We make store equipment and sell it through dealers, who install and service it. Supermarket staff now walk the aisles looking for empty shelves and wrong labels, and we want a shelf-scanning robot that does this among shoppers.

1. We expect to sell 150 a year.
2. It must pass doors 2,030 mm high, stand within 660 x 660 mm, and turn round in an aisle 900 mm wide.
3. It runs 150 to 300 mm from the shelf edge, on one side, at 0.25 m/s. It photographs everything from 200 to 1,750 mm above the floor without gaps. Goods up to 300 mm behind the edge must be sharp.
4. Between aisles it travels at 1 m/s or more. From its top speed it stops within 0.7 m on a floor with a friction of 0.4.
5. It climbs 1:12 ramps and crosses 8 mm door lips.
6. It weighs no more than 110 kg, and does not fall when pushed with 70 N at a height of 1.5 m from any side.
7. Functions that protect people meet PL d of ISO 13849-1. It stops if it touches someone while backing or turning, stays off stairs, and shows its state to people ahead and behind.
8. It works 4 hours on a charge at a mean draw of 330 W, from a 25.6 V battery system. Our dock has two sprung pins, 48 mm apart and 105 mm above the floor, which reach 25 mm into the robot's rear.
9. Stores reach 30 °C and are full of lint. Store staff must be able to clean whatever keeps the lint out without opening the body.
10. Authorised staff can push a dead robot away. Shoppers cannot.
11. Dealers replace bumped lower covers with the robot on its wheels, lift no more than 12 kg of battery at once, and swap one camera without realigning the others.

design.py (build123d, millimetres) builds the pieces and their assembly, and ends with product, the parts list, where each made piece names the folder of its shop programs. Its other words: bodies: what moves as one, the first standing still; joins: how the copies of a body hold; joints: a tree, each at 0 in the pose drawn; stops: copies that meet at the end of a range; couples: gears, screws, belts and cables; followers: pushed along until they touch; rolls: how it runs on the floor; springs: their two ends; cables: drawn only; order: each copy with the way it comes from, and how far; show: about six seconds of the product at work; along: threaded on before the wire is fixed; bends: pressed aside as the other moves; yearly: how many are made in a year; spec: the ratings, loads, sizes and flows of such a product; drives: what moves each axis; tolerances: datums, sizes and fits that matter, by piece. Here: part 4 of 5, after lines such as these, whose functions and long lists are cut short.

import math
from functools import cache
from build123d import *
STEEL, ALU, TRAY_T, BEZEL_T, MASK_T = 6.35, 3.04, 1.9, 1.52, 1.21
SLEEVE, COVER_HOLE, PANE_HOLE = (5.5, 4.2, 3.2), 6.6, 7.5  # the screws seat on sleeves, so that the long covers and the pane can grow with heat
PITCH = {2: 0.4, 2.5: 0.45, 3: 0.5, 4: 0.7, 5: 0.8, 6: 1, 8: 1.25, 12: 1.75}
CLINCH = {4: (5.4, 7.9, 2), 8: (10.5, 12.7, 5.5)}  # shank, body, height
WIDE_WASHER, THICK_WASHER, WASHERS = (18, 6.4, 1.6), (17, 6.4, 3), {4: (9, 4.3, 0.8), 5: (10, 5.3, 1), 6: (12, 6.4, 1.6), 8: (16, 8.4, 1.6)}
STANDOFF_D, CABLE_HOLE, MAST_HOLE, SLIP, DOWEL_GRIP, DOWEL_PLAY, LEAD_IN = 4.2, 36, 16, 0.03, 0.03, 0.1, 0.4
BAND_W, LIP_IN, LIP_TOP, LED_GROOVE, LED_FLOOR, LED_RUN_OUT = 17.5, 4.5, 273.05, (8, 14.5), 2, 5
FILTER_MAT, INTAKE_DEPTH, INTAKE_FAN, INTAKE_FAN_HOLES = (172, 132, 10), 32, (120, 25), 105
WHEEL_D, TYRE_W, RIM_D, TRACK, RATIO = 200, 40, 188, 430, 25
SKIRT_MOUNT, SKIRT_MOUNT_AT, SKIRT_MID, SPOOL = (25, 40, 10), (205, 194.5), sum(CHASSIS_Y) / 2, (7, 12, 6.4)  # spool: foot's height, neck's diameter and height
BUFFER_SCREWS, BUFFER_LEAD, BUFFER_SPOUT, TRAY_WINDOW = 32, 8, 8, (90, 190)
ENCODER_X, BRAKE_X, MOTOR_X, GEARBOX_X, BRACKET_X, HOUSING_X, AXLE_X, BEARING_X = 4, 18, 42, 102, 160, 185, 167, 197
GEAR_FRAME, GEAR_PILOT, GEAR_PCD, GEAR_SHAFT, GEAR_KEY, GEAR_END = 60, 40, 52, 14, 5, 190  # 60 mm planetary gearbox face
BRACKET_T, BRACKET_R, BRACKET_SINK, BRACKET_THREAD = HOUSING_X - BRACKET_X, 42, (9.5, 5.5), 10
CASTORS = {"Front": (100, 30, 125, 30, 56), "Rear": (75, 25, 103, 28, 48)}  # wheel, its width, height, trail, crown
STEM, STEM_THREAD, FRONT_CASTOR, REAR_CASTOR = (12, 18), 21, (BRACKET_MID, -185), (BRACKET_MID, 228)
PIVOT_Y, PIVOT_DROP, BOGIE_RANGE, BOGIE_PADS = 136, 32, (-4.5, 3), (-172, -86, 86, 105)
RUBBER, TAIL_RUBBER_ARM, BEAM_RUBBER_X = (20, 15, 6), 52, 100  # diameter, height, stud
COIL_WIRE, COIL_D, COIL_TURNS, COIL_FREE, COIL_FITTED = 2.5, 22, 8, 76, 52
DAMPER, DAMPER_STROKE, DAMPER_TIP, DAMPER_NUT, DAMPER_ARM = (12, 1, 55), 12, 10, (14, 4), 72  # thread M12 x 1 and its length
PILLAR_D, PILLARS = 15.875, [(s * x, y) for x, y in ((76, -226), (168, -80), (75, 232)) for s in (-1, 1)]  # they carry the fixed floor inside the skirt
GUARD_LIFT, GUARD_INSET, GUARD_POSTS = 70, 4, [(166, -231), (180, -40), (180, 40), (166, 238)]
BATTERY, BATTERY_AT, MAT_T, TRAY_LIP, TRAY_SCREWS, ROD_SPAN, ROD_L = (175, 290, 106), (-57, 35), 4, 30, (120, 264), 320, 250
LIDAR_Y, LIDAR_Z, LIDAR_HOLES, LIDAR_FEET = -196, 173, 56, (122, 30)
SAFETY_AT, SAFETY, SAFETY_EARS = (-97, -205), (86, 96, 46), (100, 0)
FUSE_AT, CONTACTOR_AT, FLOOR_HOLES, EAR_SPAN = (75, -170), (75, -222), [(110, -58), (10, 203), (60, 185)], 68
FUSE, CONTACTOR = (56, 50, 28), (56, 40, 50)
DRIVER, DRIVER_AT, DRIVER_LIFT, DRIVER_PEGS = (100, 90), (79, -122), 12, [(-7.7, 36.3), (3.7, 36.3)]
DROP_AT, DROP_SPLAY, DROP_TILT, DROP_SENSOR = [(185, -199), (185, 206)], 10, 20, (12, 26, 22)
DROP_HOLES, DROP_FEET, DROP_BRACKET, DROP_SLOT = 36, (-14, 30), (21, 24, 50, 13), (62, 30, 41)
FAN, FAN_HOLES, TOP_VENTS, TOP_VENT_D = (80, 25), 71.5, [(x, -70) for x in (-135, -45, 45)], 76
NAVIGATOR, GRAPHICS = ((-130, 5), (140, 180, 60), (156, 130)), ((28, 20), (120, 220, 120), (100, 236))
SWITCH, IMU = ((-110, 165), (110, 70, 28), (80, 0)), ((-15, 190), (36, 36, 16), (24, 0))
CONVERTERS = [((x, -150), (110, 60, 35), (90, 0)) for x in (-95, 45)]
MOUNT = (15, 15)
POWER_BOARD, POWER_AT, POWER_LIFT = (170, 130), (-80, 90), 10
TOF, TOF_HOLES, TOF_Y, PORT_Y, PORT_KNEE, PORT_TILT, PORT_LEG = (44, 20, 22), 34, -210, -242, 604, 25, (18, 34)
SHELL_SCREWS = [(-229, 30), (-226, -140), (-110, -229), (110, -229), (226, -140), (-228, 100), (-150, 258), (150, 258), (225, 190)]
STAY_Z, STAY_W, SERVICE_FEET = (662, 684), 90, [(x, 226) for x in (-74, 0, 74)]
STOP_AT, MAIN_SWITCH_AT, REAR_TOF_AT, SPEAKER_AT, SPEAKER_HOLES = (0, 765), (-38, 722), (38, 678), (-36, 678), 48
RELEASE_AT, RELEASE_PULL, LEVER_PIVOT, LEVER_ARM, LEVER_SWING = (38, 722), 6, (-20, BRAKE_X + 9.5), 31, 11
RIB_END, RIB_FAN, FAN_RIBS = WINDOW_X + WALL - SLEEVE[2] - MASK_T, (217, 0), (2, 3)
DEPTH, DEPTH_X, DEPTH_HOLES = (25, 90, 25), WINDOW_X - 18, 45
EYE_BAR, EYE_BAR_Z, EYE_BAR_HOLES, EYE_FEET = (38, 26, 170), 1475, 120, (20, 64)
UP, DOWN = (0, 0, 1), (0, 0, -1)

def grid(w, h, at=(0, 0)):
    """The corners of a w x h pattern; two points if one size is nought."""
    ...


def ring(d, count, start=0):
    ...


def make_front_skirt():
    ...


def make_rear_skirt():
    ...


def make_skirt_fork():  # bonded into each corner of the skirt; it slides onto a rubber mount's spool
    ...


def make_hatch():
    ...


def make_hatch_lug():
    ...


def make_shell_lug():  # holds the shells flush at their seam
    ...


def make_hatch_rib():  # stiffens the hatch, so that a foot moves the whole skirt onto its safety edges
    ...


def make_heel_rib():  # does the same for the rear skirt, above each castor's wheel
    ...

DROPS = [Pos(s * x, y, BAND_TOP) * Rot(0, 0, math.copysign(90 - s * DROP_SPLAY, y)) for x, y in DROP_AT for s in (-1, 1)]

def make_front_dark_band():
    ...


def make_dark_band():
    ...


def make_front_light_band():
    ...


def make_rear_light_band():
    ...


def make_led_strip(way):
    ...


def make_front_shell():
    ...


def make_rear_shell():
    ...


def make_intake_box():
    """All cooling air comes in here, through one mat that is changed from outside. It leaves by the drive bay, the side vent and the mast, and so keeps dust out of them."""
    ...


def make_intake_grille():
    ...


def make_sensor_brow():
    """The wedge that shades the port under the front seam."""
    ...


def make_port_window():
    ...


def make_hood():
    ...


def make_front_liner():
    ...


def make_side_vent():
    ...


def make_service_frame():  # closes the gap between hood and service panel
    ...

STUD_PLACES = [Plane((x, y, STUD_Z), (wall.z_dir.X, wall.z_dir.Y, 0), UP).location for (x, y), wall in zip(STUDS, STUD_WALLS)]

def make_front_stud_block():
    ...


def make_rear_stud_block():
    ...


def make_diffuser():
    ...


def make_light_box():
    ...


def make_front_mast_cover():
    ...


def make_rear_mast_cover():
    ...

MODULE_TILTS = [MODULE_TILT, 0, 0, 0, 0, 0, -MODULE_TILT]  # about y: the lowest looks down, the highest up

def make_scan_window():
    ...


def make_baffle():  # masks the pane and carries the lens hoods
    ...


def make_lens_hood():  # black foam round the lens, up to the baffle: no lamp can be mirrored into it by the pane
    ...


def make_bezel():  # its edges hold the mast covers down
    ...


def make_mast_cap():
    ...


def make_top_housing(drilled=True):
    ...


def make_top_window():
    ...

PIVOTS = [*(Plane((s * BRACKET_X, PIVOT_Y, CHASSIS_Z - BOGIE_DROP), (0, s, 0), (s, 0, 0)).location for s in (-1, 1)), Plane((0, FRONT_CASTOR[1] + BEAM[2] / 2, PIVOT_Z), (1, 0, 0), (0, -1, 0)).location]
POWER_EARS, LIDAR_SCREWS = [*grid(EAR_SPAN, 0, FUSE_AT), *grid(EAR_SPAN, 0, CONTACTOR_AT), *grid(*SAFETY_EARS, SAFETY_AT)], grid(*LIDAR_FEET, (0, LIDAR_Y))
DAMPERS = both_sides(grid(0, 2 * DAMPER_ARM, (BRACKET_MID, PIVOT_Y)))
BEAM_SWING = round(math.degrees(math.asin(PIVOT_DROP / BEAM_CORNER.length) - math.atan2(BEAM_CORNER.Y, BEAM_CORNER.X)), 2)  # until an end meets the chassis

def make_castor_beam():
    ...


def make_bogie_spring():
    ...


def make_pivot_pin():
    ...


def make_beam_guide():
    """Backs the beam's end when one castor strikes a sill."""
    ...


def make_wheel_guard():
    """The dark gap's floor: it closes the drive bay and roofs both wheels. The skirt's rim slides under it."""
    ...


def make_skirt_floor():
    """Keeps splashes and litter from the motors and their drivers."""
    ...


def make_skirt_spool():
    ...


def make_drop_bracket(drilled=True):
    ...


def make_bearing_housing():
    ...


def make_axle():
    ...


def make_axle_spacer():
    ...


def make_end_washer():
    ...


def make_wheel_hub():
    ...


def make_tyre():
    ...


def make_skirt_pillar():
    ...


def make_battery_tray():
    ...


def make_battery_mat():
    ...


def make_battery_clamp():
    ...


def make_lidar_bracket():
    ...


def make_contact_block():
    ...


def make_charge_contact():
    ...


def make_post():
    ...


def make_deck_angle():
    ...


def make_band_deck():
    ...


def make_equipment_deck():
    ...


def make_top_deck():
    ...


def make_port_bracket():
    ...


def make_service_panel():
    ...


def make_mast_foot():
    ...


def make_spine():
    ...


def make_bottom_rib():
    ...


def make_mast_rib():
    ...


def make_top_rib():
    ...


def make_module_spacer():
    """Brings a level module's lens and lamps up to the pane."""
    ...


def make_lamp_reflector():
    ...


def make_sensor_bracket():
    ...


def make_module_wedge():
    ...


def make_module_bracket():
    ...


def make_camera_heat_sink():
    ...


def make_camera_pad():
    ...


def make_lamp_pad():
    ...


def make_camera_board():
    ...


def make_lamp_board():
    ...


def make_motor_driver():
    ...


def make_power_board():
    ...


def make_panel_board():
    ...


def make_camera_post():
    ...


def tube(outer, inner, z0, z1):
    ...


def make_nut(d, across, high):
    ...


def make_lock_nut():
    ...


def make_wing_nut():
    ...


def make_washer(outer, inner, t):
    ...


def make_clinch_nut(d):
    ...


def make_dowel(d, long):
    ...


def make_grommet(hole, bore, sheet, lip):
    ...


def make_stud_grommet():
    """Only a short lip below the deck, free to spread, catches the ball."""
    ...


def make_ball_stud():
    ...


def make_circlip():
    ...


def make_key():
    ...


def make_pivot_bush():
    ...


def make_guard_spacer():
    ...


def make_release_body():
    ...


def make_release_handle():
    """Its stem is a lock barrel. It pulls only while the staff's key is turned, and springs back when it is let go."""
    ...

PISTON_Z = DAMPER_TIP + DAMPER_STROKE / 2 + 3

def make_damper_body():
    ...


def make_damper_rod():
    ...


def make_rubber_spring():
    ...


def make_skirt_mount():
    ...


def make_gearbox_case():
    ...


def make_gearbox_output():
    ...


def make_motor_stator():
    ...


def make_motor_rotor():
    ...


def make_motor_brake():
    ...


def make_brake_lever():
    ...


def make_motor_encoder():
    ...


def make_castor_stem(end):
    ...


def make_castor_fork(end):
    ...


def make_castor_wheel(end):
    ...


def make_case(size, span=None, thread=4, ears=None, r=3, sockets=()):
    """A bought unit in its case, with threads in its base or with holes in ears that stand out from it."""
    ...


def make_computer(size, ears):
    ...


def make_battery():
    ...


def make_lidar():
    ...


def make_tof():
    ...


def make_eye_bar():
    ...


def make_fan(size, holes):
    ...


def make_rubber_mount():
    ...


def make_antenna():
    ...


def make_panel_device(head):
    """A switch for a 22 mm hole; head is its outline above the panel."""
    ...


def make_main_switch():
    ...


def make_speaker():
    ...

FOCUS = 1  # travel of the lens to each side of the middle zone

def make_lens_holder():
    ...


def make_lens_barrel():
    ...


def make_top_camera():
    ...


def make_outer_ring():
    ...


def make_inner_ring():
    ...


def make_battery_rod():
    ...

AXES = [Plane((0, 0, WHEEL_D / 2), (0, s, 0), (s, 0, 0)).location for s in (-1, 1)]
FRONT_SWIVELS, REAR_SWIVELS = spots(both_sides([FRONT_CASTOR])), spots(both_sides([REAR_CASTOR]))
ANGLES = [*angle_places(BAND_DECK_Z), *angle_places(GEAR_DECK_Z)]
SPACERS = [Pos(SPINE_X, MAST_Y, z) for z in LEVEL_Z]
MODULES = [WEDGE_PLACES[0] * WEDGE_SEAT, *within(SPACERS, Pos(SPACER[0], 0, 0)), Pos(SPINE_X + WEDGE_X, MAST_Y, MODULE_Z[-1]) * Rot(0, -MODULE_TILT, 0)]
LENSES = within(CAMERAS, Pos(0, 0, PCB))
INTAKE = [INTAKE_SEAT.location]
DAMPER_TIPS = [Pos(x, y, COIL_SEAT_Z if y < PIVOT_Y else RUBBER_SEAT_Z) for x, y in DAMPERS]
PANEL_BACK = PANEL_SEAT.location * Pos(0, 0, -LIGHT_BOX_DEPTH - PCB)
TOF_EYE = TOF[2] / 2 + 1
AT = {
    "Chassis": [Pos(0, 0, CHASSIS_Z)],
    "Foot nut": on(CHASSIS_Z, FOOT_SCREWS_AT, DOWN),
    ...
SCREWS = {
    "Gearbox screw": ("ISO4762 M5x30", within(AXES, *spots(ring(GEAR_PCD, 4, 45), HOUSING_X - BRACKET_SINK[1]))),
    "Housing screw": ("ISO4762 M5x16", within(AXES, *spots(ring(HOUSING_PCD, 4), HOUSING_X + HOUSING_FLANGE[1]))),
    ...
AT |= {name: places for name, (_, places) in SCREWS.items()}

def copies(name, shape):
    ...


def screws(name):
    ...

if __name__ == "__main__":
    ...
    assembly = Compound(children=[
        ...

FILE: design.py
        *copies("Pivot pin", make_pivot_pin()),  # Pivot pin
        *copies("Pivot bush", make_pivot_bush()),  # Pivot bush
        *copies("Brake lever", make_brake_lever()),  # Brake lever
        *copies("Gearbox case", make_gearbox_case()),  # Gearbox case
        *copies("Gearbox output", make_gearbox_output()),  # Gearbox output
        *copies("Motor stator", make_motor_stator()),  # Motor stator
        *copies("Motor rotor", make_motor_rotor()),  # Motor rotor
        *copies("Motor brake", make_motor_brake()),  # Motor brake
        *copies("Motor encoder", make_motor_encoder()),  # Motor encoder
        *copies("Bearing housing", make_bearing_housing()),  # Bearing housing
        *copies("Bearing outer ring", make_outer_ring()),  # Bearing outer ring
        *copies("Bearing inner ring", make_inner_ring()),  # Bearing inner ring
        *copies("Circlip", make_circlip()),  # Circlip
        *copies("Axle", make_axle()),  # Axle
        *copies("Axle spacer", make_axle_spacer()),  # Axle spacer
        *copies("Hub key", make_key()),  # Hub key
        *copies("Wheel hub", make_wheel_hub()),  # Wheel hub
        *copies("Tyre", make_tyre()),  # Tyre
        *copies("End washer", make_end_washer()),  # End washer
        *copies("Castor beam", make_castor_beam()),  # Castor beam
        *copies("Beam guide", make_beam_guide()),  # Beam guide
        *copies("Bogie spring", make_bogie_spring()),  # Bogie spring
        *copies("Rubber spring", make_rubber_spring()),  # Rubber spring
        *copies("Damper body", make_damper_body()),  # Damper body
        *copies("Damper rod", make_damper_rod()),  # Damper rod
        *copies("Damper nut", make_nut(DAMPER[0], *DAMPER_NUT)),  # Damper nut
        *copies("Front castor stem", make_castor_stem("Front")),  # Front castor stem
        *copies("Front castor fork", make_castor_fork("Front")),  # Front castor fork
        *copies("Front castor wheel", make_castor_wheel("Front")),  # Front castor wheel
        *copies("Rear castor stem", make_castor_stem("Rear")),  # Rear castor stem
        *copies("Rear castor fork", make_castor_fork("Rear")),  # Rear castor fork
        *copies("Rear castor wheel", make_castor_wheel("Rear")),  # Rear castor wheel
        *copies("Motor driver", make_motor_driver()),  # Motor driver
        *copies("Drop sensor", make_case(DROP_SENSOR, thread=3, ears=(0, DROP_HOLES))),  # Drop sensor
        *copies("Drop bracket", make_drop_bracket()),  # Drop bracket
        *copies("Guard spacer", make_guard_spacer()),  # Guard spacer
        *copies("Wheel guard", make_wheel_guard()),  # Wheel guard
        *copies("Contact block", make_contact_block()),  # Contact block
        *copies("Charge contact", make_charge_contact()),  # Charge contact
        *copies("Skirt pillar", make_skirt_pillar()),  # Skirt pillar
        *copies("Skirt floor", make_skirt_floor()),  # Skirt floor
        *copies("Skirt mount", make_skirt_mount()),  # Skirt mount
        *copies("Skirt spool", make_skirt_spool()),  # Skirt spool
        *copies("Spool washer", make_washer(*WIDE_WASHER)),  # Spool washer
        *copies("Floor grommet", make_grommet(CABLE_HOLE, CABLE_HOLE - 4, STEEL, 1.5)),  # Floor grommet
        *copies("Battery tray", make_battery_tray()),  # Battery tray
        *copies("Battery mat", make_battery_mat()),  # Battery mat
        *copies("Battery", make_battery()),  # Battery
        *copies("Battery rod", make_battery_rod()),  # Battery rod
        *copies("Battery clamp", make_battery_clamp()),  # Battery clamp
        *copies("Rod nut", make_nut(6, 10, 5.2)),  # Rod nut
        *copies("Battery nut", make_wing_nut()),  # Battery nut
        *copies("Main fuse", make_case(FUSE, ears=(EAR_SPAN, 0))),  # Main fuse
        *copies("Contactor", make_case(CONTACTOR, ears=(EAR_SPAN, 0))),  # Contactor
        *copies("Safety controller", make_case(SAFETY, ears=SAFETY_EARS)),  # Safety controller
        *copies("Lidar bracket", make_lidar_bracket()),  # Lidar bracket
        *copies("Lidar", make_lidar()),  # Lidar
        *copies("Post", make_post()),  # Post
        *copies("Deck angle", make_deck_angle()),  # Deck angle
        *copies("Post dowel", make_dowel(8, 20)),  # Post dowel
        *copies("Angle washer", make_washer(*THICK_WASHER)),  # Angle washer
        *copies("Angle nut", make_lock_nut()),  # Angle nut
        *copies("Band deck", make_band_deck()),  # Band deck
        *copies("Equipment deck", make_equipment_deck()),  # Equipment deck
        *copies("Top deck", make_top_deck()),  # Top deck
        *copies("Deck grommet", make_grommet(CABLE_HOLE, CABLE_HOLE - 4, ALU, 1.5)),  # Deck grommet
        *copies("Deck nut", make_clinch_nut(4)),  # Deck nut
        *copies("Fan", make_fan(FAN, FAN_HOLES)),  # Fan
        *copies("Intake box", make_intake_box()),  # Intake box
        *copies("Intake fan", make_fan(INTAKE_FAN, INTAKE_FAN_HOLES)),  # Intake fan
        *copies("Intake insert", tube(5, 4, -6, 0)),  # Intake insert
        *copies("Filter mat", make_case(FILTER_MAT)),  # Filter mat
        *copies("Intake grille", make_intake_grille()),  # Intake grille
        *copies("Fan nut", make_clinch_nut(4)),  # Fan nut
        *copies("Rubber mount", make_rubber_mount()),  # Rubber mount
        *copies("Navigation computer", make_computer(*NAVIGATOR[1:])),  # Navigation computer
        *copies("Graphics computer", make_computer(*GRAPHICS[1:])),  # Graphics computer
        *copies("Network switch", make_case(*SWITCH[1:])),  # Network switch
        *copies("Inertial sensor", make_case(*IMU[1:])),  # Inertial sensor
        *copies("Computer converter", make_case(*CONVERTERS[0][1:])),  # Computer converter
        *copies("Lamp converter", make_case(*CONVERTERS[1][1:])),  # Lamp converter
        *copies("Board standoff", tube(STANDOFF_D, 3, 0, POWER_LIFT)),  # Board standoff
        *copies("Power board", make_power_board()),  # Power board
        *copies("Antenna", make_antenna()),  # Antenna
        *copies("Time-of-flight sensor", make_tof()),  # Time-of-flight sensor
        *copies("Port bracket", make_port_bracket()),  # Port bracket
        *copies("Service panel", make_service_panel()),  # Service panel
        *copies("Stop button", make_panel_device([(15, 0), (15, 8), (10, 8), (10, 16), (20, 16), (20, 26, 5), (0, 29)])),  # Stop button
        *copies("Main switch", make_main_switch()),  # Main switch
        *copies("Release body", make_release_body()),  # Release body
        *copies("Release handle", make_release_handle()),  # Release handle
        *copies("Panel nut", make_nut(22, 27, 4)),  # Panel nut
        *copies("Speaker", make_speaker()),  # Speaker
        *copies("Stud grommet", make_stud_grommet()),  # Stud grommet
        *copies("Mast foot", make_mast_foot()),  # Mast foot
        *copies("Foot dowel", make_dowel(8, 20)),  # Foot dowel
        *copies("Spine", make_spine()),  # Spine
        *copies("Bottom rib", make_bottom_rib()),  # Bottom rib
        *copies("Mast rib", make_mast_rib()),  # Mast rib
        *copies("Top rib", make_top_rib()),  # Top rib
        *copies("Rib nut", make_clinch_nut(4)),  # Rib nut
        *copies("Rib grommet", make_grommet(MAST_HOLE, MAST_HOLE - 4, ALU, 1.5)),  # Rib grommet
        *copies("Module wedge", make_module_wedge()),  # Module wedge
        *copies("Wedge nut", make_clinch_nut(4)),  # Wedge nut
        *copies("Module dowel", make_dowel(3, 10)),  # Module dowel
        *copies("Module spacer", make_module_spacer()),  # Module spacer
        *copies("Spacer dowel", make_dowel(3, 10)),  # Spacer dowel
        *copies("Module bracket", make_module_bracket()),  # Module bracket
        *copies("Camera heat sink", make_camera_heat_sink()),  # Camera heat sink
        *copies("Camera pad", make_camera_pad()),  # Camera pad
        *copies("Camera board", make_camera_board()),  # Camera board
        *copies("Lens holder", make_lens_holder()),  # Lens holder
        *copies("Lens barrel", make_lens_barrel()),  # Lens barrel
        *copies("Lamp reflector", make_lamp_reflector()),  # Lamp reflector
        *copies("Lamp pad", make_lamp_pad()),  # Lamp pad
        *copies("Lamp board", make_lamp_board()),  # Lamp board
        *copies("Shelf depth sensor", make_case(DEPTH, (0, DEPTH_HOLES), 3)),  # Shelf depth sensor
        *copies("Sensor bracket", make_sensor_bracket()),  # Sensor bracket
        *copies("Mast time-of-flight sensor", make_eye_bar()),  # Mast time-of-flight sensor
        *copies("Baffle", make_baffle()),  # Baffle
        *copies("Lens hood", make_lens_hood()),  # Lens hood
        *copies("Window sleeve", make_washer(*SLEEVE)),  # Window sleeve
        *copies("Cover sleeve", make_washer(*SLEEVE)),  # Cover sleeve
        *copies("Scan window", make_scan_window()),  # Scan window
        *copies("Bezel", make_bezel()),  # Bezel
        *copies("Front mast cover", make_front_mast_cover()),  # Front mast cover
        *copies("Rear mast cover", make_rear_mast_cover()),  # Rear mast cover
        *copies("Mast cap", make_mast_cap()),  # Mast cap
        *copies("Front skirt", make_front_skirt()),  # Front skirt
        *copies("Rear skirt", make_rear_skirt()),  # Rear skirt
        *copies("Skirt fork", make_skirt_fork()),  # Skirt fork
        *copies("Hatch", make_hatch()),  # Hatch
        *copies("Front shell", make_front_shell()),  # Front shell
        *copies("Rear shell", make_rear_shell()),  # Rear shell
        *copies("Shell lug", make_shell_lug()),  # Shell lug
        *copies("Shell insert", tube(5, 4, -6, 0)),  # Shell insert
        *copies("Sensor brow", make_sensor_brow()),  # Sensor brow
        *copies("Hood", make_hood()),  # Hood
        *copies("Front liner", make_front_liner()),  # Front liner
        *copies("Side vent", make_side_vent()),  # Side vent
        *copies("Service frame", make_service_frame()),  # Service frame
        *copies("Camera post", make_camera_post()),  # Camera post
        *copies("Top camera", make_top_camera()),  # Top camera
        *copies("Top housing", make_top_housing()),  # Top housing
        *copies("Top window", make_top_window()),  # Top window
        *copies("Hatch lug", make_hatch_lug()),  # Hatch lug
        *copies("Hatch rib", make_hatch_rib()),  # Hatch rib
        *copies("Heel rib", make_heel_rib()),  # Heel rib
        *copies("Hatch insert", tube(5, 4, -6, 0)),  # Hatch insert
        *copies("Front dark band", make_front_dark_band()),  # Front dark band
        *copies("Dark band", make_dark_band()),  # Dark band
        *copies("Front light band", make_front_light_band()),  # Front light band
        *copies("Rear light band", make_rear_light_band()),  # Rear light band
        *copies("Front LED strip", make_led_strip(-1)),  # Front LED strip
        *copies("Rear LED strip", make_led_strip(1)),  # Rear LED strip
        *copies("Port window", make_port_window()),  # Port window
        *copies("Front stud block", make_front_stud_block()),  # Front stud block
        *copies("Rear stud block", make_rear_stud_block()),  # Rear stud block
        *copies("Stud insert", tube(5, 4, -8, 0)),  # Stud insert
        *copies("Ball stud", make_ball_stud()),  # Ball stud
        *copies("Light box", make_light_box()),  # Light box
        *copies("Diffuser", make_diffuser()),  # Diffuser
        *copies("Small insert", tube(4, 3, -4, 0)),  # Small insert
        *copies("Panel board", make_panel_board()),  # Panel board
        *copies("Pause button", make_panel_device([(17, 0), (17, 1), (15, 2.5), (0, 2.5)])),  # Pause button
        *copies("Wide washer", make_washer(*WIDE_WASHER)),  # Wide washer
        *copies("Block washer", make_washer(*WASHERS[5])),  # Block washer
        *copies("Guide washer", make_washer(*WASHERS[6])),  # Guide washer
        *copies("Cover washer", make_washer(*WASHERS[4])),  # Cover washer
        *copies("Foot washer", make_washer(*WASHERS[8])),  # Foot washer
        *screws("Gearbox screw"),  # Gearbox screw
        *screws("Housing screw"),  # Housing screw
        *screws("Wheel screw, thread lock"),  # Wheel screw, thread lock
        *screws("Pivot screw, thread lock"),  # Pivot screw, thread lock

        *screws("Pivot block screw"),  # Pivot block screw
        *screws("Guide screw"),  # Guide screw
        *screws("Guard screw"),  # Guard screw
        *screws("Drop bracket screw"),  # Drop bracket screw
        *screws("Buffer screw"),  # Buffer screw
        *screws("Driver screw"),  # Driver screw
        *screws("Drop sensor screw"),  # Drop sensor screw
        *screws("Contact screw"),  # Contact screw
        *screws("Block screw"),  # Block screw
        *screws("Pillar screw"),  # Pillar screw
        *screws("Tray screw"),  # Tray screw
        *screws("Power part screw"),  # Power part screw
        *screws("Lidar bracket screw"),  # Lidar bracket screw
        *screws("Lidar screw"),  # Lidar screw
        *screws("Post screw"),  # Post screw
        *screws("Angle screw"),  # Angle screw
        *screws("Deck screw"),  # Deck screw
        *screws("Fan screw"),  # Fan screw
        *screws("Intake fan screw"),  # Intake fan screw
        *screws("Grille screw"),  # Grille screw
        *screws("Spool screw"),  # Spool screw
        *screws("Seam screw"),  # Seam screw
        *screws("Equipment screw"),  # Equipment screw
        *screws("Computer screw"),  # Computer screw
        *screws("Power board screw"),  # Power board screw
        *screws("Antenna screw"),  # Antenna screw
        *screws("Port bracket screw"),  # Port bracket screw
        *screws("Sensor screw"),  # Sensor screw
        *screws("Service panel screw"),  # Service panel screw
        *screws("Stay screw"),  # Stay screw
        *screws("Foot screw"),  # Foot screw
        *screws("Spine screw"),  # Spine screw
        *screws("Rib screw"),  # Rib screw
        *screws("Wedge screw"),  # Wedge screw
        *screws("Module screw"),  # Module screw
        *screws("Spacer screw"),  # Spacer screw
        *screws("Camera screw"),  # Camera screw
        *screws("Lens screw"),  # Lens screw
        *screws("Lamp screw"),  # Lamp screw
        *screws("Depth sensor screw"),  # Depth sensor screw
        *screws("Mast sensor screw"),  # Mast sensor screw
        *screws("Sensor bracket screw"),  # Sensor bracket screw
        *screws("Window screw"),  # Window screw
        *screws("Cover screw"),  # Cover screw
        *screws("Top camera screw"),  # Top camera screw
        *screws("Camera post screw"),  # Camera post screw
        *screws("Top screw"),  # Top screw
        *screws("Skirt screw"),  # Skirt screw
        *screws("Hatch screw"),  # Hatch screw
        *screws("Shell screw"),  # Shell screw
        *screws("Panel board screw"),  # Panel board screw
    ])


# ================================================================ the product
def named(name, which=None):
    """The names of a piece's copies: all, one, or some."""
    which = range(len(AT[name])) if which is None else [which] if isinstance(which, int) else which
    return [f"{name}-{k + 1}" for k in which]


def one(name, k=0):
    return named(name, k)[0]


def share(name, k, of):
    """The copies of a piece that belong to the k-th of several like units."""
    each = len(AT[name]) // of
    return range(k * each, (k + 1) * each)


def xyz(v):
    return [round(c, 4) + 0.0 for c in v]


def point(place, *local):
    return xyz((place * Pos(*local)).position)


def heading(place, way=UP):
    return xyz((place * Pos(*way)).position - place.position)


def made(name, material, finish):
    return {name: {"folder": name.lower().replace(" ", "_"), "material": material, "finish": finish}}


def female(d, points, z0, z1):
    return [{"male": False, "d": d, "pitch": PITCH[d], "from": [x, y, z0], "to": [x, y, z1]} for x, y in points]


def male(d, z):
    return {"male": True, "d": d, "pitch": PITCH[d], "from": [0, 0, 0], "to": [0, 0, z]}


def bought(what, finish, grams, threads=(), material=None):
    return {"bought": what, "finish": finish, "grams": grams, **({"threads": list(threads)} if threads else {}), **({"material": material} if material else {})}


WHITE, GREY, BLACK, DARK = "#f1f1f4 plastic", "#5b5e72 plastic", "black plastic", "#2f2d3b plastic"
SHEET, BAR, PROFILE = "aluminium 5052-H32", "aluminium 6061-T6", "aluminium 6063-T6"
GEARMOTOR = "brushless servo motor 24 V 150 W, 3000 rpm, 0.48 N m, with planetary gearbox 25:1 in 60 mm frame, brake 1 N m with hand release, Hall sensors, encoder 1024 lines"
CASTOR = {end: f"swivel castor {sizes[0]} mm with M12 stem, sealed races, 80 kg" for end, sizes in CASTORS.items()}
RELEASE = "key-locked, spring-return pull handle for two Bowden cables, 22 mm, with interlock contact"
DASHPOT = "hydraulic damper M12 x 1, 12 stroke, 20 N s/mm, with return spring"
LENS = "motorised lens 3.2 mm, image circle 8 mm, voice-coil focus motor 3.3 V 0.3 W with Hall position encoder"
PANEL_THREAD = [{"male": True, "d": 22, "pitch": 1, "from": [0, 0, 0], "to": [0, 0, -14]}]

pieces = {
    **made("Front skirt", "ABS", GREY), **made("Rear skirt", "ABS", GREY), **made("Hatch", "ABS", GREY), **made("Hatch lug", "ABS", BLACK),
    **made("Skirt fork", "ABS", BLACK), **made("Skirt spool", BAR, "aluminium"), **made("Skirt floor", SHEET, "aluminium"), **made("Bogie spring", "spring steel", "blackened steel"),
    **made("Shell lug", "ABS", BLACK), **made("Intake box", "PA12", BLACK), **made("Intake grille", SHEET, "#f1f1f4 paint"),
    **made("Front dark band", "ABS", BLACK), **made("Dark band", "ABS", BLACK),
    **made("Front light band", "PC", "#e6eeff plastic"), **made("Rear light band", "PC", "#e6eeff plastic"),
    **made("Front shell", "PC-ABS", WHITE), **made("Rear shell", "PC-ABS", WHITE), **made("Hood", "PC-ABS", WHITE),
    **made("Sensor brow", "PA12", "#f1f1f4 paint"), **made("Port window", "acrylic", "#0c0c10 plastic"),
    **made("Front liner", "ABS", BLACK), **made("Side vent", "ABS", BLACK), **made("Service frame", "PA12", BLACK),
    **made("Front stud block", "PA12", BLACK), **made("Rear stud block", "PA12", BLACK),
    **made("Diffuser", "acrylic", "#ffffff plastic"), **made("Light box", "PA12", "white plastic"),
    **made("Front mast cover", "PC-ABS", WHITE), **made("Rear mast cover", "PC-ABS", WHITE), **made("Mast cap", "PC-ABS", WHITE),
    **made("Scan window", "acrylic", "clear"), **made("Baffle", SHEET, "black paint"), **made("Bezel", SHEET, "black paint"),
    **made("Top housing", "ABS", DARK), **made("Top window", "acrylic", "#34304a plastic"), **made("Camera post", BAR, "aluminium"),
    **made("Chassis", "mild steel S235", "dark grey paint"), **made("Drive bracket", BAR, "aluminium"), **made("Bearing housing", BAR, "aluminium"),
    **made("Axle", "steel C45", "blackened steel"), **made("Axle spacer", "free-cutting steel 11SMnPb30", "blackened steel"), **made("End washer", "free-cutting steel 11SMnPb30", "zinc steel"),
    **made("Wheel hub", BAR, "aluminium"), **made("Tyre", "TPU", "dark grey rubber"), **made("Skirt pillar", BAR, "aluminium"), **made("Wheel guard", SHEET, "black paint"),
    **made("Castor beam", BAR, "aluminium"), **made("Pivot block", BAR, "aluminium"), **made("Bogie block", BAR, "aluminium"), **made("Pivot pin", "steel C45", "blackened steel"), **made("Beam guide", "acetal (POM)", BLACK),
    **made("Drop bracket", "mild steel S235", "dark grey paint"), **made("Hatch rib", "ABS", BLACK), **made("Heel rib", "ABS", BLACK),
    **made("Bottom rib", SHEET, "aluminium"), **made("Top rib", SHEET, "aluminium"), **made("Module spacer", PROFILE, "aluminium"), **made("Lamp reflector", "aluminium 1050-H14", "aluminium"), **made("Lens hood", "foam", "black rubber"),
    **made("Battery tray", "mild steel S235", "dark grey paint"), **made("Battery mat", "rubber EPDM", "black rubber"), **made("Battery clamp", "mild steel S235", "dark grey paint"),
    **made("Lidar bracket", SHEET, "aluminium"), **made("Contact block", "PA12", BLACK), **made("Charge contact", "copper", "nickel"),
    **made("Post", PROFILE, "aluminium"), **made("Deck angle", BAR, "aluminium"),
    **made("Band deck", SHEET, "black paint"), **made("Equipment deck", SHEET, "aluminium"), **made("Top deck", SHEET, "aluminium"),
    **made("Port bracket", SHEET, "aluminium"), **made("Service panel", SHEET, "black paint"),
    **made("Mast foot", BAR, "aluminium"), **made("Spine", PROFILE, "aluminium"), **made("Mast rib", SHEET, "aluminium"), **made("Sensor bracket", SHEET, "aluminium"),
    **made("Module wedge", SHEET, "aluminium"), **made("Module bracket", PROFILE, "black anodised aluminium"), **made("Camera heat sink", PROFILE, "black anodised aluminium"),
    **made("Camera pad", "silicone", "grey rubber"), **made("Lamp pad", "silicone", "grey rubber"),
    **made("Camera board", "FR4", "green plastic"), **made("Lamp board", "FR4", "white plastic"), **made("Motor driver", "FR4", "green plastic"),
    **made("Power board", "FR4", "green plastic"), **made("Panel board", "FR4", "white plastic"),
    **{name: {"bought": standard} for name, (standard, _) in SCREWS.items()},
    **{name: {"bought": "CLINCH M4"} for name in ("Deck nut", "Rib nut", "Wedge nut", "Fan nut")},
    "Foot nut": bought("self-clinching nut M8", "zinc steel", 4, female(8, [(0, 0)], CLINCH[8][2], -0.9), "steel"),
    "Driver standoff": {"bought": f"STANDOFF M3x{DRIVER_LIFT}"}, "Board standoff": {"bought": f"STANDOFF M3x{POWER_LIFT}"},
    "Pivot dowel": {"bought": "ISO2338 6x14"}, **{name: {"bought": "ISO2338 8x20"} for name in ("Foot dowel", "Post dowel")}, **{name: {"bought": "ISO2338 3x10"} for name in ("Module dowel", "Spacer dowel")},
    "Pivot bush": bought("flanged plain bearing ISO 3547, 20 x 23 x 11.5, PTFE-lined", "bronze", 11, material="phosphor bronze"),
    "Guard spacer": bought(f"hexagon spacer M4 x {GUARD_LIFT}, male and female", "zinc steel", 28, [*female(4, [(0, 0)], GUARD_LIFT, GUARD_LIFT - 10), male(4, -6)], "steel"),
    **{name: bought("spacer sleeve 4.2 x 5.5 x 3.2", "zinc steel", 0.3, material="steel") for name in ("Window sleeve", "Cover sleeve")},
    "Bearing outer ring": {"bought": "BEARING 6004"}, "Bearing inner ring": {"bought": "BEARING 6004"},
    "Circlip": {**bought("circlip DIN 472 42 x 1.75", "blackened steel", 5, material="spring steel"), "flexible": True},
    "Hub key": bought("parallel key DIN 6885 A 6 x 6 x 16", "steel", 4, material="steel C45"),
    "Battery rod": {"bought": f"ROD M6x{ROD_L}"}, "Rod nut": {"bought": "ISO4032 M6"}, "Battery nut": {"bought": "DIN315 M6"}, "Angle nut": {"bought": "ISO7040 M6"},
    **{name: bought("wide washer ISO 7093 M6", "zinc steel", 3, material="steel") for name in ("Wide washer", "Spool washer")}, "Angle washer": bought("thick washer DIN 7349 M6", "zinc steel", 4.6, material="steel"),
    "Block washer": {"bought": "ISO7089 M5"}, "Guide washer": {"bought": "ISO7089 M6"}, "Cover washer": {"bought": "ISO7089 M4"}, "Foot washer": {"bought": "ISO7089 M8"},
    **{name: {"bought": "INSERT M4x6"} for name in ("Hatch insert", "Shell insert", "Intake insert")}, "Stud insert": {"bought": "INSERT M4x8"}, "Small insert": {"bought": "INSERT M3x4"},
    "Ball stud": bought("ball stud M4", "zinc steel", 6, [male(4, 8)], "steel"),
    "Stud grommet": bought("rubber grommet 10 x 7 with a catch lip for a ball stud, 25 N to pull out", "black rubber", 1, material="rubber"),
    "Floor grommet": bought("rubber cable grommet 36 x 6.4", "black rubber", 4, material="rubber"),
    "Deck grommet": bought("rubber cable grommet 36 x 3", "black rubber", 3, material="rubber"),
    "Rib grommet": bought("rubber cable grommet 16 x 3", "black rubber", 1, material="rubber"),
    "Skirt buffer": bought("pressure-sensitive rubber safety edge 25 x 28, 50 long, on an aluminium rail; switches in 3 mm, gives 14 mm", "black rubber", 36, female(5, grid(BUFFER_SCREWS, 0), 0, 7)),
    "Skirt mount": bought("rubber mount 25 x 40, 40 Shore A, M6 male and female, 3 N/mm in shear", "black rubber", 36, [*female(6, [(0, 0)], SKIRT_MOUNT[1], SKIRT_MOUNT[1] - 7), male(6, -SKIRT_MOUNT[2])]),
    "Rubber spring": bought("rubber buffer 20 x 15 with M6 stud, 60 Shore A, 180 N/mm", "black rubber", 11, [male(6, -RUBBER[2])], "rubber"),
    "Damper body": bought(DASHPOT, "blackened steel", 32, [{"male": True, "d": DAMPER[0], "pitch": DAMPER[1], "from": [0, 0, DAMPER_TIP + DAMPER[2]], "to": [0, 0, DAMPER_TIP]}]), "Damper rod": bought(DASHPOT, "steel", 6),
    "Damper nut": bought("lock nut M12 x 1, 14 across flats", "zinc steel", 2, [{"male": False, "d": DAMPER[0], "pitch": DAMPER[1], "from": [0, 0, 0], "to": [0, 0, DAMPER_NUT[1]]}], "steel"),
    "Rubber mount": bought("rubber mount 15 x 15, M4 at both ends", "black rubber", 7, female(4, [(0, 0)], 0, 6) + female(4, [(0, 0)], MOUNT[1], MOUNT[1] - 6)),
    "Gearbox case": bought(GEARMOTOR, "steel", 750, female(5, ring(GEAR_PCD, 4, 45), BRACKET_X, BRACKET_X - 12)),
    "Gearbox output": bought(GEARMOTOR, "steel", 320), "Motor stator": bought(GEARMOTOR, "black paint", 750), "Motor rotor": bought(GEARMOTOR, "steel", 310),
    "Motor brake": bought(GEARMOTOR, "blackened steel", 340), "Brake lever": bought(GEARMOTOR, "zinc steel", 10), "Motor encoder": bought(GEARMOTOR, BLACK, 40),
    **{f"{end} castor {part}": bought(CASTOR[end], finish, grams, [male(*STEM)] * (part == "stem")) for end, weights in (("Front", (130, 260, 200)), ("Rear", (110, 190, 110)))
       for part, finish, grams in zip(("stem", "fork", "wheel"), ("zinc steel", "zinc steel", "black rubber"), weights)},
    "Release body": bought(RELEASE, BLACK, 60, PANEL_THREAD), "Release handle": bought(RELEASE, "yellow plastic", 30),
    "Battery": bought("stackable LiFePO4 battery 25.6 V 36 Ah, 920 Wh, with lifting handle, management board on CAN, switched charge port, fuse, protection and thermistor", "#26303f plastic", 9000),
    "Main fuse": bought("covered fuse block with 30 A and 20 A fuses and return bar, 58 V", BLACK, 140), "Contactor": bought("DC contactor 24 V coil 2 W with suppressor and mirror contact, 50 A", BLACK, 220),
    "Lidar": bought("safety laser scanner (lidar) 24 V 6 W, PL d, 270 degrees, 5 m protective field, two OSSD outputs, Ethernet", BLACK, 800, female(4, grid(LIDAR_HOLES, LIDAR_HOLES), 0, 7)),
    "Safety controller": bought("two-channel safety controller 24 V 4 W, PL d, with OSSD, safety-edge and encoder inputs, CAN and two force-guided relay outputs 3 A", "yellow plastic", 350),
    "Drop sensor": bought("laser time-of-flight drop sensor 24 V 0.5 W, ranging to 1.5 m, 3 mm beam, with teach-in window output and test input", BLACK, 14),
    "Time-of-flight sensor": bought("time-of-flight depth sensor 5 V 1.5 W, USB", BLACK, 25, female(3, grid(TOF_HOLES, 0), 0, 7) + [{"male": False, "d": 3, "pitch": PITCH[3], "from": [x, -TOF[1] / 2, TOF_EYE], "to": [x, 6 - TOF[1] / 2, TOF_EYE]} for x, _ in grid(TOF_HOLES, 0)]),
    "Mast time-of-flight sensor": bought("long-range time-of-flight depth sensor with a level and a downward head, 5 V 2.5 W, USB", BLACK, 220, [{"male": False, "d": 4, "pitch": PITCH[4], "from": [0, 0, z], "to": [0, 7, z]} for _, z in grid(0, EYE_BAR_HOLES)]),
    "Shelf depth sensor": bought("stereo depth sensor 5 V 2 W, USB", "dark grey paint", 75, female(3, grid(0, DEPTH_HOLES), 0, 7)),
    "Top camera": bought("board camera 5 V 0.8 W, USB", BLACK, 8),
    "Lens holder": bought(LENS, BLACK, 14), "Lens barrel": bought(LENS, BLACK, 12),
    "Navigation computer": bought("fanless computer 19 V 35 W, with WLAN, CAN and speaker output", "dark grey paint", 1900),
    "Graphics computer": bought("embedded GPU computer 19 V 110 W", "black paint", 3800),
    "Network switch": bought("Ethernet switch 24 V 5 W, 10 ports", "dark grey paint", 320, female(4, grid(*SWITCH[2]), 0, 7)),
    "Inertial sensor": bought("inertial sensor 5 V 0.3 W, USB", "#c2581c paint", 25, female(4, grid(*IMU[2]), 0, 7)),
    "Computer converter": bought("DC converter 24 V to 19 V 200 W", "aluminium", 450, female(4, grid(*CONVERTERS[0][2]), 0, 7)),
    "Lamp converter": bought("DC converter 24 V to 24 V stabilised 240 W", "aluminium", 450, female(4, grid(*CONVERTERS[0][2]), 0, 7)),
    "Fan": bought("fan 80 x 25, 24 V 2 W", BLACK, 85),
    "Intake fan": bought("fan 120 x 25, 24 V 5 W, 160 m3/h, 65 Pa", BLACK, 160),
    "Filter mat": bought("washable filter mat G3, 172 x 132 x 10", "dark grey rubber", 7, material="foam"),
    "Antenna": bought("WLAN antenna 2.4 and 5 GHz", BLACK, 25, female(4, [(0, 0)], 0, 7)),
    "Stop button": bought("emergency stop button 22 mm, latching, two channels, 24 V 3 A", "red plastic", 60, PANEL_THREAD),
    "Main switch": bought("rotary main switch 22 mm, 32 V 25 A", BLACK, 70, PANEL_THREAD),
    "Pause button": bought("flush push button 22 mm, 24 V 1 A", "#3a3440 plastic", 25, PANEL_THREAD),
    "Panel nut": bought("panel nut M22 x 1", "zinc steel", 5, [{"male": False, "d": 22, "pitch": 1, "from": [0, 0, 0], "to": [0, 0, 4]}]),
    "Speaker": bought("speaker 40 mm, 8 ohm 3 W", BLACK, 45, female(3, grid(SPEAKER_HOLES, 0), 0, 6)),
    **{name: bought(f"flexible RGB LED strip 24 V {watts} W, self-adhesive", "white plastic", 4 * watts) for name, watts in (("Front LED strip", 6), ("Rear LED strip", 5))},
}

SIDES, bodies, joints, joins = ("left", "right"), {"base": [one("Chassis")]}, [], []
couples, drives, stops, wheels, springs, followers = [], [], [], [], [], []


def hinge(name, carrier, place, axis, **more):
    joints.append({"name": name, "type": "hinge", "on": carrier, "moves": name, "at": place, "axis": axis, **more})


def stop_at(joint, ends, *between):
    stops.extend({"joint": joint, "at": at, "between": list(between)} for at in ends)


def rocker(name, k, arm, carried, axis, swing):
    """What swings on the k-th pivot; the floor turns it against its springs."""
    bushes = named("Pivot bush", share("Pivot bush", k, len(PIVOTS)))
    bodies[name] = [arm, *bushes, *carried]
    hinge(name, "base", point(PIVOTS[k], 0, 0, BRACKET_T / 2), axis, range=list(swing), holds_by="load")
    stop_at(name, swing, arm, one("Chassis"))
    joins.extend([bush, arm, "press"] for bush in bushes)


rocker("castor beam", 2, one("Castor beam"), named("Front castor stem"), [0, 1, 0], (-BEAM_SWING, BEAM_SWING))
bodies["brake release"] = [one("Release handle")]
joints.append({"name": "brake release", "type": "slide", "on": "base", "moves": "brake release", "at": point(AT["Release body"][0], 0, 0, 0), "axis": [0, 1, 0], "range": [0, RELEASE_PULL], "holds_by": "hand"})
stop_at("brake release", (0, RELEASE_PULL), one("Release handle"), one("Release body"))
for k, side in enumerate(SIDES):
    bogie, wheel, rotor, lever, pair, four = *(f"{side} {part}" for part in ("bogie", "wheel", "rotor", "brake lever")), share("Axle spacer", k, 2), share("Gearbox screw", k, 2)
    rocker(bogie, k, one("Drive bracket", k), [*(one(name, k) for name in ("Gearbox case", "Motor stator", "Motor brake", "Motor encoder", "Bearing housing", "Circlip", "Rear castor stem")),
                                               *named("Bearing outer ring", pair), *named("Gearbox screw", four), *named("Housing screw", four)], [1, 0, 0], BOGIE_RANGE)
    springs.append({"copy": one("Bogie spring", k), "from": [bogie, point(AT["Bogie spring"][k], 0, 0, 0)], "to": ["base", point(AT["Bogie spring"][k], 0, 0, COIL_FITTED)]})
    for i, end in zip(pair, ("front", "rear")):
        damper, stroke = f"{side} {end} damper", [-DAMPER_STROKE / 2, DAMPER_STROKE / 2]
        bodies[damper] = [one("Damper rod", i)]
        joints.append({"name": damper, "type": "slide", "on": "base", "moves": damper, "at": point(DAMPER_TIPS[i], 0, 0, PISTON_Z), "axis": list(UP), "range": stroke})
        stop_at(damper, stroke, one("Damper rod", i), one("Damper body", i))
        followers.append({"joint": damper, "between": [one("Damper rod", i), one("Drive bracket", k)], "toward": -1})
    bodies[lever] = [one("Brake lever", k)]
    hinge(lever, bogie, point(AXES[k], 0, *LEVER_PIVOT), heading(AXES[k], (-1, 0, 0)), range=[0, LEVER_SWING])
    stop_at(lever, (0, LEVER_SWING), one("Brake lever", k), one("Motor brake", k))
    couples.append({"follows": lever, "drive": "brake release", "ratio": LEVER_SWING / RELEASE_PULL, "cable": True})
    bodies[wheel] = [*(one(name, k) for name in ("Axle", "Gearbox output", "Hub key", "Wheel hub", "Tyre", "End washer", "Wheel screw, thread lock")), *named("Bearing inner ring", pair), *named("Axle spacer", pair)]
    bodies[rotor] = [one("Motor rotor", k)]
    hinge(wheel, bogie, point(AXES[k], 0, 0, TRACK / 2), [1, 0, 0])
    hinge(rotor, bogie, point(AXES[k], 0, 0, GEARBOX_X), [1, 0, 0])
    couples.append({"follows": rotor, "drive": wheel, "ratio": RATIO, "between": [one("Motor rotor", k), one("Gearbox output", k)], "unit": True})
    drives.append({"joint": wheel, "by": [one("Motor stator", k), one("Motor rotor", k)], "rated": 10, "peak": 20, "speed": 720, "brake": True})  # peak: at the driver's 16 A
    wheels.append([wheel, one("Tyre", k)])
    joins += [[one("Tyre", k), one("Wheel hub", k), "overmould"], *([copy, one("Axle", k), "press"] for copy in named("Bearing inner ring", pair)),
              *([copy, one("Bearing housing", k), "press"] for copy in named("Bearing outer ring", pair))]
    for end, place, carrier in (("Front", FRONT_SWIVELS[k], "castor beam"), ("Rear", REAR_SWIVELS[k], bogie)):
        name, (d, _, high, trail, _) = f"{side} {end.lower()} castor", CASTORS[end]
        bodies[f"{name} swivel"], bodies[f"{name} wheel"] = [one(f"{end} castor fork", k)], [one(f"{end} castor wheel", k)]
        hinge(f"{name} swivel", carrier, point(place, 0, 0, high - 9), [0, 0, 1])
        hinge(f"{name} wheel", f"{name} swivel", point(place, 0, trail, d / 2), [1, 0, 0])
        wheels.append([f"{name} wheel", one(f"{end} castor wheel", k)])
bends = [list(pair) for pair in zip(named("Rubber spring"), named("Drive bracket") + 2 * named("Castor beam"))]

FOCI = [f"focus {k + 1}" for k in range(len(MODULES))]
for k, focus in enumerate(FOCI):
    bodies[focus] = [one("Lens barrel", k)]
    joints.append({"name": focus, "type": "slide", "on": "base", "moves": focus, "at": point(LENSES[k], 0, 0, 14), "axis": heading(LENSES[k]), "range": [-FOCUS, FOCUS]})
    stops += [{"joint": focus, "at": at, "between": [one("Lens barrel", k), one("Lens holder", k)]} for at in (-FOCUS, FOCUS)]
    drives.append({"joint": focus, "by": [one("Lens holder", k), one("Lens barrel", k)], "rated": 0.5, "peak": 1, "speed": 25})


def join(kind, name, hosts, which=None):
    """Joins each copy to its host; hosts is one copy or a list with one for each."""
    some = named(name, which)
    joins.extend([copy, host, kind] for copy, host in zip(some, [hosts] * len(some) if isinstance(hosts, str) else hosts, strict=True))


def repeat(some, times):
    return [copy for copy in some for _ in range(times)]


for name in ("Foot nut", "Driver standoff", "Foot dowel", "Post dowel"):
    join("press", name, one("Chassis"))
ALL_RIBS, ALL_BLOCKS = [one("Bottom rib"), *named("Mast rib"), one("Top rib")], [*named("Bogie block"), one("Pivot block")]
join("press", "Pivot pin", ALL_BLOCKS)
join("press", "Pivot dowel", repeat(ALL_BLOCKS, 2))
join("press", "Fan nut", repeat([ALL_RIBS[k] for k in FAN_RIBS], 4))
join("press", "Spacer dowel", one("Spine"))
join("press", "Board standoff", one("Top deck"))
join("press", "Deck nut", [one("Band deck")] * len(POWER_EARS) + [one("Top deck")] * len(SHELL_SCREWS + SERVICE_FEET))
join("press", "Rib nut", repeat(ALL_RIBS, 2) + repeat(ALL_RIBS[3:], 4))
join("press", "Wedge nut", repeat(named("Module wedge"), 4))
join("press", "Module dowel", repeat([one("Module wedge"), *named("Module spacer"), one("Module wedge", 1)], 2))
join("press", "Hatch insert", repeat(named("Hatch lug"), 2))
join("press", "Shell insert", named("Shell lug"))
join("press", "Intake insert", one("Intake box"))
join("press", "Stud insert", named("Front stud block") + named("Rear stud block"))
join("press", "Small insert", repeat([one("Light box"), one("Contact block")], 4))
join("snap", "Floor grommet", one("Chassis"))
join("snap", "Deck grommet", [one("Band deck"), *[one("Equipment deck")] * 2, *[one("Top deck")] * 3])
join("snap", "Rib grommet", one("Top rib"))
join("snap", "Stud grommet", one("Top deck"))
join("snap", "Ball stud", named("Stud grommet"))
for name in ("Hatch lug", "Skirt fork"):
    join("glue", name, repeat([one("Front skirt"), one("Rear skirt")], 2))  # ABS cement, in a jig that has the four spools
for host, names in (("Rear shell", ["Shell lug", "Intake box"]), ("Hatch", ["Hatch rib"]), ("Rear skirt", ["Heel rib"]), ("Baffle", ["Lens hood"]), ("Band deck", ["Front light band", "Rear light band"]), ("Front light band", ["Front LED strip"]), ("Rear light band", ["Rear LED strip"]),
                    ("Front shell", ["Sensor brow", "Port window"]), ("Hood", ["Front liner", "Side vent", "Service frame", "Front stud block", "Rear stud block", "Light box"]), ("Light box", ["Diffuser"]), ("Top housing", ["Top window"])):
    for name in names:
        join("glue", name, one(host))  # elastic adhesive; the LED strips and lens hoods stick by their own tape


# ---------------------------------------------------------------- order of assembly
def put(name, way=None, travel=30, which=None):
    """Steps that bring a piece's copies in; with no way given, each comes along its own z."""
    steps = {}
    for copy in named(name, which):
        steps.setdefault(tuple(way or heading(AT[name][int(copy.rpartition("-")[2]) - 1])), []).append(copy)
    return [{"put": some, "from": list(side), "travel": travel} for side, some in steps.items()]


def together(some, way, travel):
    return [{"put": some, "from": list(way), "travel": travel}]


def group(name, first, steps, way, travel=None):
    """Builds a unit aside on its first copy, then brings it in: straight, or by several moves."""
    return [{"group": name, "steps": [{"put": [first]}, *steps]}, {"put": [f"@{name}"], **({"from": list(way), "travel": travel} if travel else {"path": [list(move) for move in way]})}]


def back(way):
    return [-c + 0.0 for c in way]


FORE, AFT, LEFT, RIGHT = (0, -1, 0), (0, 1, 0), (-1, 0, 0), (1, 0, 0)


def pivot_end(k):
    return [*put("End washer", None, 10, 2 + k), *put("Pivot screw, thread lock", None, 25, k)]


def castor(end, k):
    return together([one(f"{end} castor {part}", k) for part in ("stem", "fork", "wheel")], DOWN, 30)


def drive_unit(k):
    out, (near, far), four = heading(AXES[k]), share("Axle spacer", k, 2), share("Gearbox screw", k, 2)
    bearing = lambda i: together([one("Bearing outer ring", i), one("Bearing inner ring", i)], out, 60)
    return group(f"{SIDES[k]} drive", one("Drive bracket", k), [
        *(step for i in (near, far) for step in put("Pivot bush", heading(AT["Pivot bush"][i], DOWN), 15, i)), *castor("Rear", k),
        *together([one(name, k) for name in ("Gearbox case", "Gearbox output", "Motor stator", "Motor rotor", "Motor brake", "Brake lever", "Motor encoder")], back(out), 50),
        *put("Gearbox screw", None, 40, four),
        *group(f"{SIDES[k]} spindle", one("Bearing housing", k), [*bearing(near), *put("Axle", back(out), 90, k), *put("Axle spacer", out, 50, near), *bearing(far), *put("Circlip", out, 35, k)], out, 40),
        *put("Housing screw", None, 60, four), *put("Axle spacer", out, 35, far), *put("Hub key", None, 20, k),
        *group(f"{SIDES[k]} wheel", one("Wheel hub", k), [{"put": [one("Tyre", k)], "in_place": "poured"}], out, 70),
        *put("End washer", None, 10, k), *put("Wheel screw, thread lock", None, 25, k)], [[40 * c for c in out], (0, 0, -80)]) + pivot_end(k) + put("Bogie spring", back(out), 30, k)


def camera_module(k):
    mine, out = lambda name: share(name, k, len(MODULES)), heading(MODULES[k], RIGHT)
    seat = put("Module dowel", None, 12, mine("Module dowel"))
    if MODULE_TILTS[k]:
        fixing = put("Module screw", None, 130, share("Module screw", int(k > 0), 2))
    else:
        seat, fixing = group(f"spacer {k}", one("Module spacer", k - 1), seat, out, 130), put("Spacer screw", None, 130, share("Spacer screw", k - 1, len(SPACERS)))
    return [*seat, *group(f"module {k + 1}", one("Module bracket", k), [
        *group(f"camera {k + 1}", one("Camera heat sink", k), [*put("Camera pad", None, 5, k), *put("Camera board", None, 5, k), *together([one("Lens holder", k), one("Lens barrel", k)], out, 10), *put("Lens screw", None, 50, mine("Lens screw"))], out, 45),
        *(step for name in ("Camera screw", "Lamp reflector", "Lamp pad", "Lamp board", "Lamp screw") for step in put(name, None, 50, mine(name)))], out, 130), *fixing]


def mast_rib(k):
    nuts = [2 * k, 2 * k + 1, *{3: range(10, 14), 4: range(14, 18)}.get(k, ())]
    sensor = [*put("Shelf depth sensor", UP, 20, k - 1), *put("Depth sensor screw", None, 30, share("Depth sensor screw", k - 1, 3))] if k in (1, 2, 3) else []
    fan_nuts = put("Fan nut", None, 10, share("Fan nut", FAN_RIBS.index(k), 2)) if k in FAN_RIBS else []
    return [*group(f"rib {k + 1}", ALL_RIBS[k], [*put("Rib nut", None, 10, nuts), *fan_nuts, *sensor, *put("Rib grommet", UP, 15) * (k == 4)], RIGHT, 130), *put("Rib screw", None, 20, share("Rib screw", k, 5))]


def deck_angles(level):
    some = share("Deck angle", level, 2)
    return [*(step for k in some for step in put("Deck angle", heading(ANGLES[k], RIGHT), 5, k)), *put("Angle screw", None, 55, some), *put("Angle washer", None, 15, some), *put("Angle nut", None, 15, some)]


def over_the_band(name, k):
    """The packs go in, and come out, at the free side: between the light band and the equipment deck."""
    return [{"put": named(name, k), "path": [[0, 0, round(max(LIP_TOP + 2 - AT[name][k].position.Z, MAT_T + 7), 2)], [-330, 0, 0]]}]


def lugs(name, insert, some):
    return [step for k in some for step in group(f"{name.lower()} {k + 1}", one(name, k), put(insert, None, 10, share(insert, k, len(AT[name]))), heading(AT[name][k], DOWN), 20)]


# The cables are laid and plugged in deck by deck, and have no steps here
order = [
    {"put": [one("Chassis")]}, *put("Foot nut", None, 10), *put("Driver standoff", UP, 15), *put("Foot dowel", UP, 25), *put("Post dowel", UP, 25), *put("Floor grommet", UP, 15), *put("Skirt buffer", None, 10), *put("Buffer screw", None, 20),
    *(step for k in range(len(PIVOTS)) for step in group(f"pivot {k + 1}", ALL_BLOCKS[k], [*put("Pivot pin", None, 45, k), *put("Pivot dowel", UP, 15, share("Pivot dowel", k, len(PIVOTS)))], DOWN, 30)),
    *put("Pivot block screw"), *put("Rubber spring", None, 10), *drive_unit(0), *drive_unit(1),
    *(step for k in range(len(DAMPERS)) for step in together([one("Damper body", k), one("Damper rod", k)], UP, 65)), *put("Damper nut", None, 50), *put("Beam guide"), *put("Guide washer"), *put("Guide screw", None, 45),
    *group("castor beam", one("Castor beam"), [*put("Pivot bush", AFT, 15, 4), *put("Pivot bush", FORE, 15, 5), *castor("Front", 0), *castor("Front", 1)], FORE, 100), *pivot_end(2),
    *put("Motor driver"), *put("Driver screw"),
    *group("dock contacts", one("Contact block"), [*put("Small insert", None, 10, range(4, 8)), *put("Charge contact"), *put("Contact screw")], DOWN, 30), *put("Block washer", None, 80), *put("Block screw", None, 80),
    *put("Skirt pillar", DOWN), *put("Pillar screw"), *put("Skirt mount"), *put("Skirt spool"), *put("Spool washer"), *put("Spool screw"),
    *put("Battery rod", UP, 15), *put("Rod nut", None, 250), *put("Battery tray", UP, 260), *put("Tray screw"), *put("Battery mat", UP, 40, 0),
    *group("lidar", one("Lidar bracket"), [*put("Lidar"), *put("Lidar screw", None, 50)], UP, 40), *put("Lidar bracket screw"),
    *put("Post"), *put("Post screw", None, 30, range(4)), *put("Skirt floor", DOWN, 10), *put("Wide washer", None, 10, range(len(PILLARS))), *put("Skirt screw", None, 20),
    # The base now leaves its stand: all that follows is fitted from above or from the side, with the robot on its wheels.
    *deck_angles(0), *put("Guard spacer"), *put("Wheel guard", UP, 430), *put("Guard screw"), *put("Front dark band"), *put("Dark band"),
    *group("band deck", one("Band deck"), [
        *put("Deck grommet", UP, 15, 0), *put("Deck nut", None, 10, range(len(POWER_EARS))), *put("Main fuse"), *put("Contactor"), *put("Safety controller"), *put("Power part screw", None, 60),
        *(step for k in range(len(DROPS)) for step in group(f"drop sensor {k + 1}", one("Drop bracket", k), [*put("Drop sensor", None, 10, k), *put("Drop sensor screw", None, 20, share("Drop sensor screw", k, len(DROPS)))], UP, 30)),
        *put("Drop bracket screw"), *(step for end in ("Front", "Rear") for step in group(f"{end.lower()} light", one(f"{end} light band"), put(f"{end} LED strip"), UP, 30))], UP, 400),
    *put("Deck screw", None, 20, range(4)), *deck_angles(1),
    # The mast is finished on the bench; it comes in from the side, and is let down onto its dowels while the body is still open above its screws.
    *group("mast", one("Spine"), [
        *put("Mast foot", DOWN), *put("Spine screw"), *put("Spacer dowel", None, 12), *(step for k in range(5) for step in mast_rib(k)), *put("Fan"), *put("Fan screw", None, 40),
        *(step for k in (0, 1) for step in group(f"mast sensor {k + 1}", one("Sensor bracket", k), [*put("Mast time-of-flight sensor", (FORE, AFT)[k], 10, k), *put("Mast sensor screw", None, 15, share("Mast sensor screw", k, 2))], (FORE, AFT)[k], 80)),
        *put("Sensor bracket screw", None, 15),
        *(step for k in (0, 1) for step in group(f"wedge {k + 1}", one("Module wedge", k), put("Wedge nut", None, 8, share("Wedge nut", k, 2)), [(0, 0, 3 - 6 * k), (130, 0, 0)])), *put("Wedge screw", None, 130),
        *(step for k in range(len(MODULES)) for step in camera_module(k)),
        *put("Front mast cover", FORE, 130), *put("Rear mast cover", AFT, 130), *(step for name in ("Cover sleeve", "Cover washer", "Cover screw") for step in put(name, None, 15)),
        *group("baffle", one("Baffle"), put("Lens hood", LEFT, 15), RIGHT, 30), *(step for name in ("Scan window", "Window sleeve", "Bezel", "Window screw") for step in put(name, None, 20)),
        *group("mast cap", one("Mast cap"), [*put("Camera post"), *put("Wide washer", None, 25, len(PILLARS)), *put("Camera post screw"), *put("Top camera", None, 10), *put("Top camera screw", None, 20)], UP, 30),
        *group("top unit", one("Top housing"), put("Top window", None, 10), UP, 130), *put("Top screw", None, 50)], [(0, 0, 105), (300, 0, 0)]),
    *put("Foot washer", None, 180), *put("Foot screw", None, 180),
    *group("equipment deck", one("Equipment deck"), [*put("Deck grommet", UP, 15, (1, 2)), *(step for name in ("Rubber mount", "Network switch", "Inertial sensor", "Computer converter", "Lamp converter", "Equipment screw", "Navigation computer", "Graphics computer") for step in put(name)),
                                                     *put("Computer screw", None, 130)], [(0, 0, 220), (-400, 0, 0)]), *put("Deck screw", None, 20, range(4, 8)),
    *group("top deck", one("Top deck"), [*put("Deck nut", None, 10, range(len(POWER_EARS), len(AT["Deck nut"]))), *put("Board standoff", DOWN, 15), *put("Deck grommet", UP, 15, (3, 4, 5)), *put("Stud grommet", UP, 15), *put("Power board"), *put("Power board screw"),
                                         *put("Antenna"), *put("Antenna screw"), *put("Time-of-flight sensor", UP, 10, 0), *put("Port bracket", DOWN), *put("Port bracket screw"), *put("Time-of-flight sensor", AFT, 30, 1), *put("Sensor screw", None, 15, (0, 1))], [(0, 0, 20), (-400, 0, 0)]),
    *put("Post screw", None, 30, range(4, 8)), *put("Stay screw", None, 15),
    *over_the_band("Battery", 0), *over_the_band("Battery mat", 1), *over_the_band("Battery", 1), {"put": [one("Battery clamp")], "path": [[0, 0, 23], [0, 440, 0]]}, *put("Battery nut", None, 22),
    *group("rear skirt", one("Rear skirt"), [*put("Skirt fork", UP, 30, (2, 3)), *put("Heel rib", FORE, 20), *lugs("Hatch lug", "Hatch insert", (2, 3))], AFT, 270),
    *group("front skirt", one("Front skirt"), [*put("Skirt fork", UP, 30, (0, 1)), *lugs("Hatch lug", "Hatch insert", (0, 1))], FORE, 370), *put("Seam screw", None, 15, range(4)),
    *group("hatch", one("Hatch"), put("Hatch rib", AFT, 20), FORE, 50), *put("Hatch screw", None, 15),
    *group("rear shell", one("Rear shell"), [
        *lugs("Shell lug", "Shell insert", (0, 1)), *group("intake", one("Intake box"), [*put("Intake insert", None, 10), *put("Intake fan"), *put("Intake fan screw", None, 40)], heading(INTAKE[0], DOWN), 20)], [(0, 0, 10), (0, 270, 0)]),
    *group("front shell", one("Front shell"), [*put("Sensor brow", FORE, 20), *put("Port window", AFT, 20)], [(0, 0, 30), (0, -380, 0)]), *put("Shell screw", None, 15), *put("Seam screw", None, 15, (4, 5)),
    *put("Filter mat"), *put("Intake grille"), *put("Grille screw", None, 15),
    *group("service panel", one("Service panel"), [*put("Main switch", None, 50), *together([one("Release body"), one("Release handle")], AFT, 50), *put("Panel nut", None, 45, (1, 2)), *put("Speaker"), *put("Time-of-flight sensor", FORE, 30, 2), *put("Sensor screw", None, 40, range(2, 6))], UP, 30),
    *put("Service panel screw", None, 15), *put("Stop button", None, 50), *put("Panel nut", None, 45, 0),
    *group("hood", one("Hood"), [
        *put("Front liner", AFT, 20), *put("Side vent", RIGHT, 20), *put("Service frame", FORE, 30),
        *(step for k, copy in enumerate(named("Front stud block") + named("Rear stud block"))
          for step in group(f"stud {k + 1}", copy, [*put("Stud insert", None, 10, k), *put("Ball stud", DOWN, 12, k)], heading(STUD_PLACES[k], LEFT), 30)),
        *group("lit panel", one("Light box"), [*put("Diffuser", None, 10), *put("Small insert", None, 10, range(4)), *put("Panel board", back(heading(PANEL_BACK)), 10), *put("Panel board screw", None, 10)], back(heading(PANEL_BACK)), 30),
        *put("Pause button", None, 50), *put("Panel nut", None, 45, 3)], [(0, 0, 190), (-560, 0, 0)]),
]
